**50 mm vacuum suction cup for pick-and-place robots**

**Who needs it and why**
- The buyer builds robot cells for a large appliance maker and settles terms with it every year. Stopped cells and dented panels count against the buyer in those talks.
- The product is a suction cup that lifts smooth sheet parts. It wears out, and line staff replace it on adapters already installed.

**Volume**
- 100,000 a year.

**What it must do**
- Lift 3 kg from a level face at -60 kPa, with a safety factor of 4. Suction diameter: 50 mm.
- Keep steel sheet down to 0.5 mm thick flat within 0.2 mm under the cup.
- Seal on parts lying up to 3° out of square.
- Sink no more than 5 mm as it grips, so that parts are placed accurately.
- Stay on its adapter until the vacuum lets go of the part.
- Come off and go on by hand, without tools, at no more than 80 N.

**Limits**
- At most 22 mm from the adapter's hexagon to the free lip.
- Inside a 60 mm circle while gripping.
- At most 15 g.

**Environment**
- Indoors, 0 to 60 °C. Sheets often carry a film of press oil.

**Adapter it must fit (depths from the hexagon's lower face)**
- Hexagon: 12 mm across flats. It presses the cup down.
- Stem: 8.8 mm diameter, down to 7.7 mm. The first 1 mm is a cone, 9.8 mm at the top.
- Head: 11.7 mm diameter, from 7.7 to 10.5 mm, with a flat back and a 45° nose.
- Air bore: 3.5 to 6.8 mm. The air way through the cup must be no narrower than the widest bore.

**Open**
- Processes and suppliers.

**Design reasoning**

**What the lift and the plug ask for**

Three kilograms weigh 29.4 N, and a factor of 4 makes that 118 N. A 50 mm circle has 1,963 mm², which at 0.06 MPa gives 118 N, so the rating has nothing to spare. I can't buy much force with a bigger lip, because the cup has to stay inside 60 mm while it spreads. I make the free lip 53 mm across, standing on a flat 0.8 mm wide. The inner edge of that flat is at 51.4 mm, which gives 2,075 mm² and 124 N.

The adapter settles the top half. Its plug needs a socket 10.5 mm deep. Below that I want a solid floor, then the dish that flattens on the work: 10.5 + 4 + 5 = 19.5 mm, against the 22 mm allowed.

A bellows cup would follow tilted work better. At the full 22 mm, the socket and a 4 mm floor leave it 7.5 mm. Two walls of 2 mm take 4 mm of that, so only 3.5 mm of travel remains. A plain flat skirt gives more than that and has no fold to mould. The flat skirt wins.

**A skirt that stops on ribs**

The skirt's back is a straight cone at 28°. Its underside rises from the lip to the hub at about 17°, so the wall tapers from roughly 4 mm at the root to 0.3 mm at the edge. The thick root springs the cup back when it is vented, and the thin lip follows the sheet. Over the 0.8 mm flat the wall grows from 0.3 to 0.7 mm, so the mould fills and the edge can be trimmed.

With nothing inside the lip, thin sheet would be drawn up. For a 0.5 mm steel disc on a simple support, the sag is 0.064·p·r⁴/D, with D = 2,400 N·mm. At the lip's radius of 25.7 mm that is about 0.7 mm, which fails the 0.2 mm limit. So I put radial ribs under the skirt, eight long and eight short, each 1.5 mm wide. The largest open patch is now the centre, about 13 mm across, where the same formula gives 0.003 mm.

The rib faces lie 3.8 mm above the lip plane at the hub and slope towards the lip, so their whole length meets the work as the skirt flattens. That makes the stroke 3.8 mm. Three degrees of tilt moves the two sides of the lip 2 × 25.7 × tan 3° = 2.7 mm apart, which fits inside the stroke. The ribs end at a radius of 19.5 mm, and the 7 mm outside them stays smooth for sealing.

Air reaches the centre between the ribs and leaves through a 7 mm port, just wider than the 6.8 mm bore. Under a plain port edge the way would narrow to about 2π × 3.9 × 1.2 = 29 mm² once the ribs are down, and that bore has 36 mm². Higher ribs would open it, but they would shorten the stroke. So the port's lower edge flares to 16 mm, 1 mm deep, past the inner ends of the long ribs, which start at a radius of 6 mm. The tightest place is now where these ribs reach their full width, at 6.75 mm: (2π × 6.75 − 8 × 1.5) × 1.48 = 45 mm².

**Holding a mushroom head in soft rubber**

The head is 11.7 mm wide and has to pass a throat that seals on an 8.8 mm stem. If the neck can open for a hand, it can open under load as well. A thicker neck would resist both. What I need is a hoop that is away during fitting and in place during use, so a loose ring goes round the throat. A screw clip would also do it, but it needs a tool.

The ring sits on a shoulder 15 mm above the lip. Its bore is 14.4 mm, because the hexagon measures 13.9 mm over its corners and the ring has to slide up over it with about 0.3 mm a side. Above the shoulder the ring is 3.5 mm high. The rubber stands 1 mm above it, so the hexagon presses on rubber and not on metal.

A ring that ended at the shoulder would stay 3.2 mm above the ledge that hangs on the head, and on an oiled plug the cup would hold only about 78 N, less than the vacuum's 124 N. Level with the ledge, its seat would leave only about 1.4 mm of rubber beside the corner of the head's recess, where the neck now has 3.15 mm. A brass collar reaching down to the skirt, 8.9 mm tall, would weigh 92 mm² × 8.9 mm × 8.5 g/cm³ = 7.0 g, a third more than the ring that I drew, and would need 8.9 mm of hexagon to park on during a change. So the ring has a thin sleeve that reaches down outside the neck, 4 mm below the shoulder and 0.8 mm past the ledge.

The sleeve is 1 mm thick and its bore is 18.6 mm. The stem swells the neck inside it by up to (8.8² − 8.2²)/(2 × 18) = 0.28 mm across, so even a neck moulded 0.2 mm large doesn't rub. If the ledge spreads under load, the neck meets the sleeve when the throat is about √(8.2² + 18.6² − 18²) = 9.4 mm wide, and the head is 11.7 mm.

To help the ledge, the throat narrows from 8.6 to 8.2 mm at its lower edge, so the stem stretches it tight and it stays on the head. Part of the way down, a low round bead closes the throat to 8.1 mm. The stem presses it out by 0.35 mm a side, 7% of the wall behind it, and that is the air seal. No O-ring is needed.

The ring must stay put, yet yield to fingers. A bead on the neck, 0.15 mm high with flanks at 15°, lies in a matching groove in the bore. The free seat is the same size as the bore. The stem swells it by (8.8² − 8.6²)/(2 × 14.4) = 0.12 mm across, and that makes the ring grip. A high bead would jam, since the stem backs the wall and the rubber has nowhere to go. I estimate 20 to 52 N to move the ring, depending on friction.

**Rubber and brass**

The sheets are oily, which rules out natural rubber, and ordinary silicone swells in oil and tears more easily. Nitrile suits oil and 60 °C. I take it at 50 Shore A, soft enough for the lip and for the snap.

At 100,000 a year a steel compression mould is justified. A core forms the underside, the ribs and the port's flare, a cavity plate the back and neck, and one pin the rest of the air way. The mould parts at the lip's outer edge, so no flash lies on the sealing face. Frozen tumbling takes off the fine flash. The warm rubber strips off the pin's 11.7 mm head through an 8.1 mm opening, a stretch of 44%, which nitrile takes, since it breaks only at some 300%. The socket's edges are rounded for this.

The ring is free-cutting brass, turned from tube in two set-ups, tumbled and nickel plated. If the full 118 N pressed on the head's back, π/4 × (11.7² − 8.8²) = 47 mm², the rubber would push outwards at about 2.5 MPa. At the groove the wall is 1.65 mm, so the hoop stress is 2.5 × 7.35/1.65 = 11 MPa, and in the sleeve 2.5 × 9.3/1 = 23 MPa, which is little for brass that yields above 120 MPa. Moulded acetal would be stiff enough too. I choose brass because its bore won't creep under the stem's constant squeeze, and turning it needs no mould. Tumbling matters, since a burr in the bore would cut the neck.

**Fitting and changing**

At the factory the cup stands on its centre, with the lip free, and the ring is pressed down from above until it snaps in. On the robot, the ring is pulled up onto the hexagon, the old cup comes off, the new one goes on until the head seats, and the ring slides down again. A new cup's own ring comes off first and can be kept as a spare. The parked ring needs 3.5 mm of hexagon length, which I still have to confirm. Its sleeve hangs below the hexagon and ends 0.5 mm above the neck's shoulder. The top of the neck spreads to about √(14.4² + 11.7² − 8.6²) = 16.4 mm as the head passes, which the sleeve's bore leaves room for. The ring is loose on the hexagon, so on an adapter that points down a hand has to hold it there until the new cup is on.

**Check against the brief**

- **3 kg with a factor of 4:** to be tested. On the free lip the factor is 124/29.4 = 4.2. If the seal moves in to the start of the smooth band, 39 mm across, it falls to 2.4. Should the cup pull less than 118 N, the ribs must run further out, so that the vacuum does too.
- **Suction diameter 50 mm:** met on the free lip, 51.4 mm.
- **Thin sheet flat within 0.2 mm:** met between the ribs, at 0.003 mm. How evenly the ribs bear is to be tested.
- **3° out of square:** the stroke has room for it. The seal is to be tested.
- **Sink of 5 mm:** to be tested. The stroke is 3.8 mm, settling on the plug adds an estimated 0.45 mm, and the ribs squash a little.
- **Stays on until the vacuum lets go:** to be tested on a dry plug, where I estimate about 125 N without the sleeve's help, barely above the vacuum's pull of 118 to 124 N. On an oiled plug I count it as missed: without the sleeve the hold is about 78 N, which is still 2.7 times the payload, and I have no sum for what the sleeve adds. The plug must be clean and dry at fitting. Suction can draw press oil up to it all the same, so the hold on an oiled plug must be tested above 124 N. Before that I have to work out what the sleeve adds. If it is less than 124 − 78 = 46 N, the throat must be made narrower at the ledge, and the push at fitting worked out anew.
- **Change by hand at 80 N:** to be tested on a neck of the drawn size, and missed on one moulded large. I estimate up to 70 N to push the cup on and up to 52 N for the ring, and have no figure yet for pulling the old cup off. A dry plug holds about 125 N with a ring above the ledge, so that pull could pass 80 N even with the ring off, and it must be worked out before release. A neck moulded 0.2 mm large could need about 130 N to free the ring, so that diameter must be controlled. On a straight line from 52 N, 80 N is reached at 28/78 × 0.2 = 0.07 mm, finer than rubber is usually moulded. A smaller seat won't do, since on the same line the grip is gone at 52/78 × 0.2 = 0.13 mm under size. The throat must be widened behind the seat, so that the rubber can give, and the bead made higher, and the ring's force and grip tested on the largest and smallest necks. How wide and how high is still to be worked out, since a wider throat also takes away some of the neck's grip on the stem. The ring's sleeve stands only 1.3 mm out from the neck, which gives fingers little to hold, so it needs a grip rim, for which 1.3 g is left.
- **Height 22 mm:** met, 19.5 mm.
- **60 mm circle:** met, 53 mm free and less than 18 + 2 × 17.5/cos 28° = 57.6 mm flattened, which is the skirt's back laid out flat.
- **15 g:** met, 13.7 g, of which the ring is 5.3 g.
- **0 to 60 °C and press oil:** met by the nitrile itself, which serves from about −30 to 100 °C and resists mineral oil. How much of the hold on the plug is left at 60 °C is to be tested.
- **Air way of 6.8 mm:** met through the port, at 7 mm. To be tested between the ribs while gripping, where the flare leaves 45 mm² against the bore's 36 mm². That lets the ribs squash by a fifth, and whether they squash more must be checked.
- **Adapter fit:** met on size, with a socket 10.5 mm deep, 11.7 mm wide at the head and 8.6 mm at the 8.8 mm stem. Whether the hexagon is long enough to park the ring is still to be asked of the buyer.
- **100,000 a year:** suits both processes, but the number of cavities in the mould is still to be worked out from its cycle time.

The model that follows doesn't have the wider throat, the higher bead and the grip rim yet, and I can't release the cup until they are drawn and it has passed its tests.

design.py (build123d, millimetres) builds the pieces and their assembly, and ends with product, the parts list, where each made piece names the folder of its shop programs. Its other words: bodies: what moves as one, the first standing still; joins: how the copies of a body hold; joints: a tree, each at 0 in the pose drawn; holds_by: the pair that keeps a setting, or hand, or load; order: each copy with the way it comes from, and how far; show: about six seconds of the product at work; flexes: a piece that bends as the hinge; part_of: the larger machine; carries: the load of its use; yearly: how many are made in a year; spec: the ratings, loads, sizes and flows of such a product; turn: leaves its place by turning; tools: tool points with their payload.

FILE: design.py

from math import radians, tan

from build123d import *


# Skirt
HEIGHT = 19.5
LIP_D = 53
LIP_T = 0.3
LIP_LAND = 0.8  # flat on which the free lip stands; behind it the wall is thick enough to fill and to trim
SKIRT_ANGLE = 28
CEILING_Z = 5  # underside of the hub
HUB_BLEND_R = 10  # from the hub's underside into the skirt's
STROKE = 3.8
TILT = 5  # degrees that the neck leans each way on the skirt
BEND_Z = 1.5  # the skirt bends over its whole width; the joint bends it at this one height

# Ribs under the skirt
RIB_COUNT = 8  # long ribs, with as many short ones between them
RIB_W = 1.5
RIB_EDGE_R = 0.5
RIB_ROOT = 0.5  # depth to which a rib merges with the wall
LONG_RIB_FROM = 6  # radius at which they start; the channels between them pass more than the orifice
SHORT_RIB_FROM = 12
RIB_TO = 19.5  # radius at which the smooth sealing band begins

# Neck
NECK_D = 18
NECK_FILLET = 2
SHOULDER_Z = 15
EDGE_R = 0.3
RIM_D = 14
RIM_FLAT_D = 12.8
CHAMFER_ANGLE = 30  # of the rim and the ring, from their top faces

PLUG_L = 10.5
HEAD_D = 11.7  # recess for the plug's head
STEM_D = 8.8  # of the plug
STEM_SQUEEZE = 0.2  # of the throat on the stem, on the diameter
STEM_L = 7.7
LEDGE_D = 8.2  # the throat narrows to this at its lower edge; stretched tight by the stem, the ledge stays on the head
MOUTH_D = 9.8
MOUTH_L = 0.8
SEAL_DEPTH = 4.8  # a low bead round the throat seals on the stem
SEAL_R = 0.5
SEAL_H = 0.25
SOCKET_R = 0.5
PORT_D = 7
FLARE_D = 16  # of the port's lower edge, past the long ribs' inner ends: keeps the air way open when the ribs are down
FLARE_H = 1

# Lock ring; its bore passes over the adapter's hexagon of 12 across flats
RING_H = 3.5
RING_BORE = 14.4
RING_FLAT_D = 16
SLEEVE_BORE = 18.6  # clear of the neck, also where the stem swells it
SLEEVE_D = 20.6
SLEEVE_L = 4  # below the shoulder, past the ledge; on a parked ring it ends above the shoulder
SLEEVE_ROOT = 1.2  # height of the flange that carries the sleeve
RING_BREAK = 0.3
RING_LEAD_IN = 0.3  # a side, at the slope of the snap's flanks

# Snap: a bead on the neck lies in a groove of the ring. The free seat has the size of the ring's bore;
# the adapter's stem swells it by 0.1 across, and so makes it grip
SNAP_Z = 2  # its middle, above the shoulder
SNAP_H = 0.15  # low, since the stem backs the wall and leaves it little room to give
SNAP_LAND = 0.4
SNAP_ANGLE = 15  # to the axis, on both flanks: fingers push the ring on and pull it off, on dry rubber too
SNAP_R = 0.5

# Rating: 118 N on 50 mm at -60 kPa, and a safety factor of 4 on a level face
VACUUM_BAR = 0.6
PAYLOAD_KG = 3
ORIFICE_D = 6.8  # of the widest adapter

FLOOR_Z = HEIGHT - PLUG_L
THROAT_D = STEM_D - STEM_SQUEEZE
CONTACT_R = LIP_D / 2 - LIP_LAND
SKIRT_TOP_Z = LIP_T + (LIP_D - NECK_D) / 2 * tan(radians(SKIRT_ANGLE))
RIM_CHAMFER_H = (RIM_D - RIM_FLAT_D) / 2 * tan(radians(CHAMFER_ANGLE))
RING_CHAMFER_H = (NECK_D - RING_FLAT_D) / 2 * tan(radians(CHAMFER_ANGLE))
RING_LEAD_L = RING_LEAD_IN / tan(radians(SNAP_ANGLE))


def corners(sketch, *points):
    """The sketch's vertices at these (radius, height) points."""
    return [sketch.vertices().sort_by_distance((r, z, 0))[0] for r, z in points]


def snap_points(base):
    """The snap's bead or groove over a shoulder at this height, from below to above."""
    r, middle, flank = RING_BORE / 2, base + SNAP_Z, SNAP_H / tan(radians(SNAP_ANGLE))
    low, high = middle - SNAP_LAND / 2, middle + SNAP_LAND / 2
    return [(r, low - flank), (r + SNAP_H, low), (r + SNAP_H, high), (r, high + flank)]


def body_section():
    """Half section of the skirt and the neck, with the ring's seat and bead."""
    bead = snap_points(SHOULDER_Z)
    hub = (NECK_D / 2, CEILING_Z)
    root = (NECK_D / 2, SKIRT_TOP_Z)
    shoulder = [(NECK_D / 2, SHOULDER_Z), (RING_BORE / 2, SHOULDER_Z)]
    rim_foot = (RIM_D / 2, bead[-1][1] + (RING_BORE - RIM_D) / 2 / tan(radians(SNAP_ANGLE)))
    rim_edge = (RIM_D / 2, HEIGHT - RIM_CHAMFER_H)
    with BuildSketch() as section:
        Polygon(
            (0, CEILING_Z), hub, (CONTACT_R, 0), (LIP_D / 2, 0), (LIP_D / 2, LIP_T), root,
            *shoulder, *bead[:3], rim_foot, rim_edge, (RIM_FLAT_D / 2, HEIGHT), (0, HEIGHT),
            align=None,
        )
        fillet(corners(section, hub), HUB_BLEND_R)
        fillet(corners(section, root), NECK_FILLET)
        fillet(corners(section, *shoulder, rim_foot, rim_edge), EDGE_R)
        fillet(corners(section, *bead[1:3]), SNAP_R)
    return section.sketch


def socket_section():
    """Half section of the air way: port, recess for the plug's head, throat with its seal, and mouth."""
    ledge_z = HEIGHT - STEM_L
    flare_slope = 2 * FLARE_H / (FLARE_D - PORT_D)
    flare = (NECK_D / 2, CEILING_Z - (NECK_D - FLARE_D) / 2 * flare_slope)  # runs on below the hub, for a clean cut
    recess = [(PORT_D / 2, CEILING_Z + FLARE_H), (PORT_D / 2, FLOOR_Z), (HEAD_D / 2, FLOOR_Z), (HEAD_D / 2, ledge_z)]
    ledge = (LEDGE_D / 2, ledge_z)
    seal = (THROAT_D / 2, HEIGHT - SEAL_DEPTH)
    mouth = (THROAT_D / 2, HEIGHT - MOUTH_L)
    with BuildSketch() as section:
        Polygon(
            (0, 0), (NECK_D / 2, 0), flare, *recess, ledge, seal, mouth, (MOUTH_D / 2, HEIGHT), (0, HEIGHT),
            align=None,
        )
        fillet(corners(section, *recess, mouth), SOCKET_R)
        fillet(corners(section, ledge), EDGE_R)
        with Locations((THROAT_D / 2 + SEAL_R - SEAL_H, HEIGHT - SEAL_DEPTH)):
            Circle(SEAL_R, mode=Mode.SUBTRACT)
    return section.sketch


def pad_rib(start):
    """One rib along X. Its face aims at the lip, so that all of it meets the work as the skirt flattens."""
    knee = (NECK_D / 2, STROKE)
    with BuildPart() as rib:
        with BuildSketch(Plane.XZ) as side:
            Polygon(
                (0, STROKE), knee, (CONTACT_R, 0), (CONTACT_R, RIB_ROOT),
                (NECK_D / 2, CEILING_Z + RIB_ROOT), (0, CEILING_Z + FLARE_H + RIB_ROOT),
                align=None,
            )
            fillet(corners(side, knee), HUB_BLEND_R)
        extrude(amount=RIB_W, both=True)
        with BuildSketch():
            with Locations(((start + RIB_TO) / 2, 0)):
                SlotOverall(RIB_TO - start, RIB_W)
        extrude(amount=FLOOR_Z, mode=Mode.INTERSECT)
        sole = rib.faces().filter_by(lambda face: face.normal_at().Z < -0.5)
        outline = [edge for edge in sole.edges() if sum(edge in face.edges() for face in sole) == 1]
        fillet(outline, RIB_EDGE_R)
    return rib.part


def make_pad():
    body, socket = body_section(), socket_section()
    long_rib, short_rib = pad_rib(LONG_RIB_FROM), pad_rib(SHORT_RIB_FROM)
    with BuildPart() as pad:
        with BuildSketch(Plane.XZ):
            add(body)
            add(socket, mode=Mode.SUBTRACT)
        revolve(axis=Axis.Z)
        with PolarLocations(0, RIB_COUNT, start_angle=90 / RIB_COUNT):
            add(long_rib)
        with PolarLocations(0, RIB_COUNT, start_angle=-90 / RIB_COUNT):
            add(short_rib)
    return pad.part


def make_lock_ring():
    groove = snap_points(0)
    lead_in = [(RING_BORE / 2, RING_LEAD_L), (RING_BORE / 2 + RING_LEAD_IN, 0)]
    sleeve = [(SLEEVE_BORE / 2, -SLEEVE_L), (SLEEVE_D / 2, -SLEEVE_L), (SLEEVE_D / 2, SLEEVE_ROOT)]
    with BuildPart() as ring:
        with BuildSketch(Plane.XZ) as section:
            Polygon(
                *lead_in, (SLEEVE_BORE / 2, 0), *sleeve,
                (NECK_D / 2, SLEEVE_ROOT), (NECK_D / 2, RING_H - RING_CHAMFER_H),
                (RING_FLAT_D / 2, RING_H), (RING_BORE / 2, RING_H), *reversed(groove),
                align=None,
            )
            fillet(corners(section, *groove[1:3]), SNAP_R)
            chamfer(corners(section, *sleeve, (RING_BORE / 2, RING_H)), RING_BREAK)
        revolve(axis=Axis.Z)
    return ring.part


if __name__ == "__main__":
    assembly = Compound(children=[
        Location((0, 0, 0)) * make_pad(),  # Pad-1
        Location((0, 0, SHOULDER_Z)) * make_lock_ring(),  # Lock ring-1
    ])

product = {
    "name": "Vacuum pad, 50 mm, flat with ribs, with lock ring",
    "yearly": 100000,
    "part_of": "pick-and-place robot",
    "pieces": {
        "Pad": {"folder": "pad", "material": "rubber NBR", "finish": "black rubber"},  # 50 Shore A
        "Lock ring": {"folder": "lock_ring", "material": "brass C360", "finish": "nickel"},
    },
    "bodies": {"lip": ["Pad-1"], "neck": ["Lock ring-1"]},
    # To change the pad, the ring is pulled up over its bead onto the adapter; that slide is no joint here
    "joins": [["Lock ring-1", "Pad-1", "snap"]],
    # Nothing is driven: vacuum flattens the skirt until the ribs lie on the work, and the rubber springs back.
    # The neck leans every way, and turns on the adapter against friction; only the lean about Y is listed
    "joints": [
        {"name": "skirt", "type": "turn-slide", "on": "lip", "moves": "neck", "at": [0, 0, BEND_Z],
         "axis": [0, 0, -1], "about": [0, 1, 0], "range": {"slide": [0, STROKE], "turn": [-TILT, TILT]},
         "flexes": "Pad-1", "holds_by": "load"},
    ],
    "tools": [{"on": "Pad-1", "at": [0, 0, 0], "payload_kg": PAYLOAD_KG}],
    # In use the work hangs by the socket's ledge on the adapter's head. Without the sleeve's help, its hold works
    # out at about 125 N on a dry plug, more than the vacuum's, and at twice the payload with no friction at all.
    "carries": [{"on": ["Pad-1"], "newtons": PAYLOAD_KG * 9.81}],
    "order": [
        {"put": ["Pad-1"]},
        {"put": ["Lock ring-1"], "from": [0, 0, 1], "travel": HEIGHT - SHOULDER_Z + SLEEVE_L + 1},
    ],
    "show": [
        {"move": {"skirt.turn": -TILT}, "seconds": 0.7},  # it settles on the work
        {"move": {"skirt.turn": TILT}, "seconds": 1.2},
        {"move": {"skirt.turn": 0, "skirt.slide": STROKE / 4}, "seconds": 0.8},  # the lip seals
        {"move": {"skirt.slide": STROKE * 2 / 3}, "seconds": 1.5},  # vacuum draws the skirt down
        {"move": {"skirt.slide": STROKE * 2 / 3}, "seconds": 0.8},  # it holds
        {"move": {"skirt.slide": 0}, "seconds": 1},  # vented, it springs back
    ],
    "spec": {
        "size": [LIP_D, LIP_D, HEIGHT],
        "grams": 13.7,
        # The pressure is below the room's, -60 kPa; its size is given
        "flows": [{"of": "air", "bar": VACUUM_BAR, "in": [0, 0, CEILING_Z], "out": [0, 0, HEIGHT - MOUTH_L], "bore": ORIFICE_D}],
    },
}
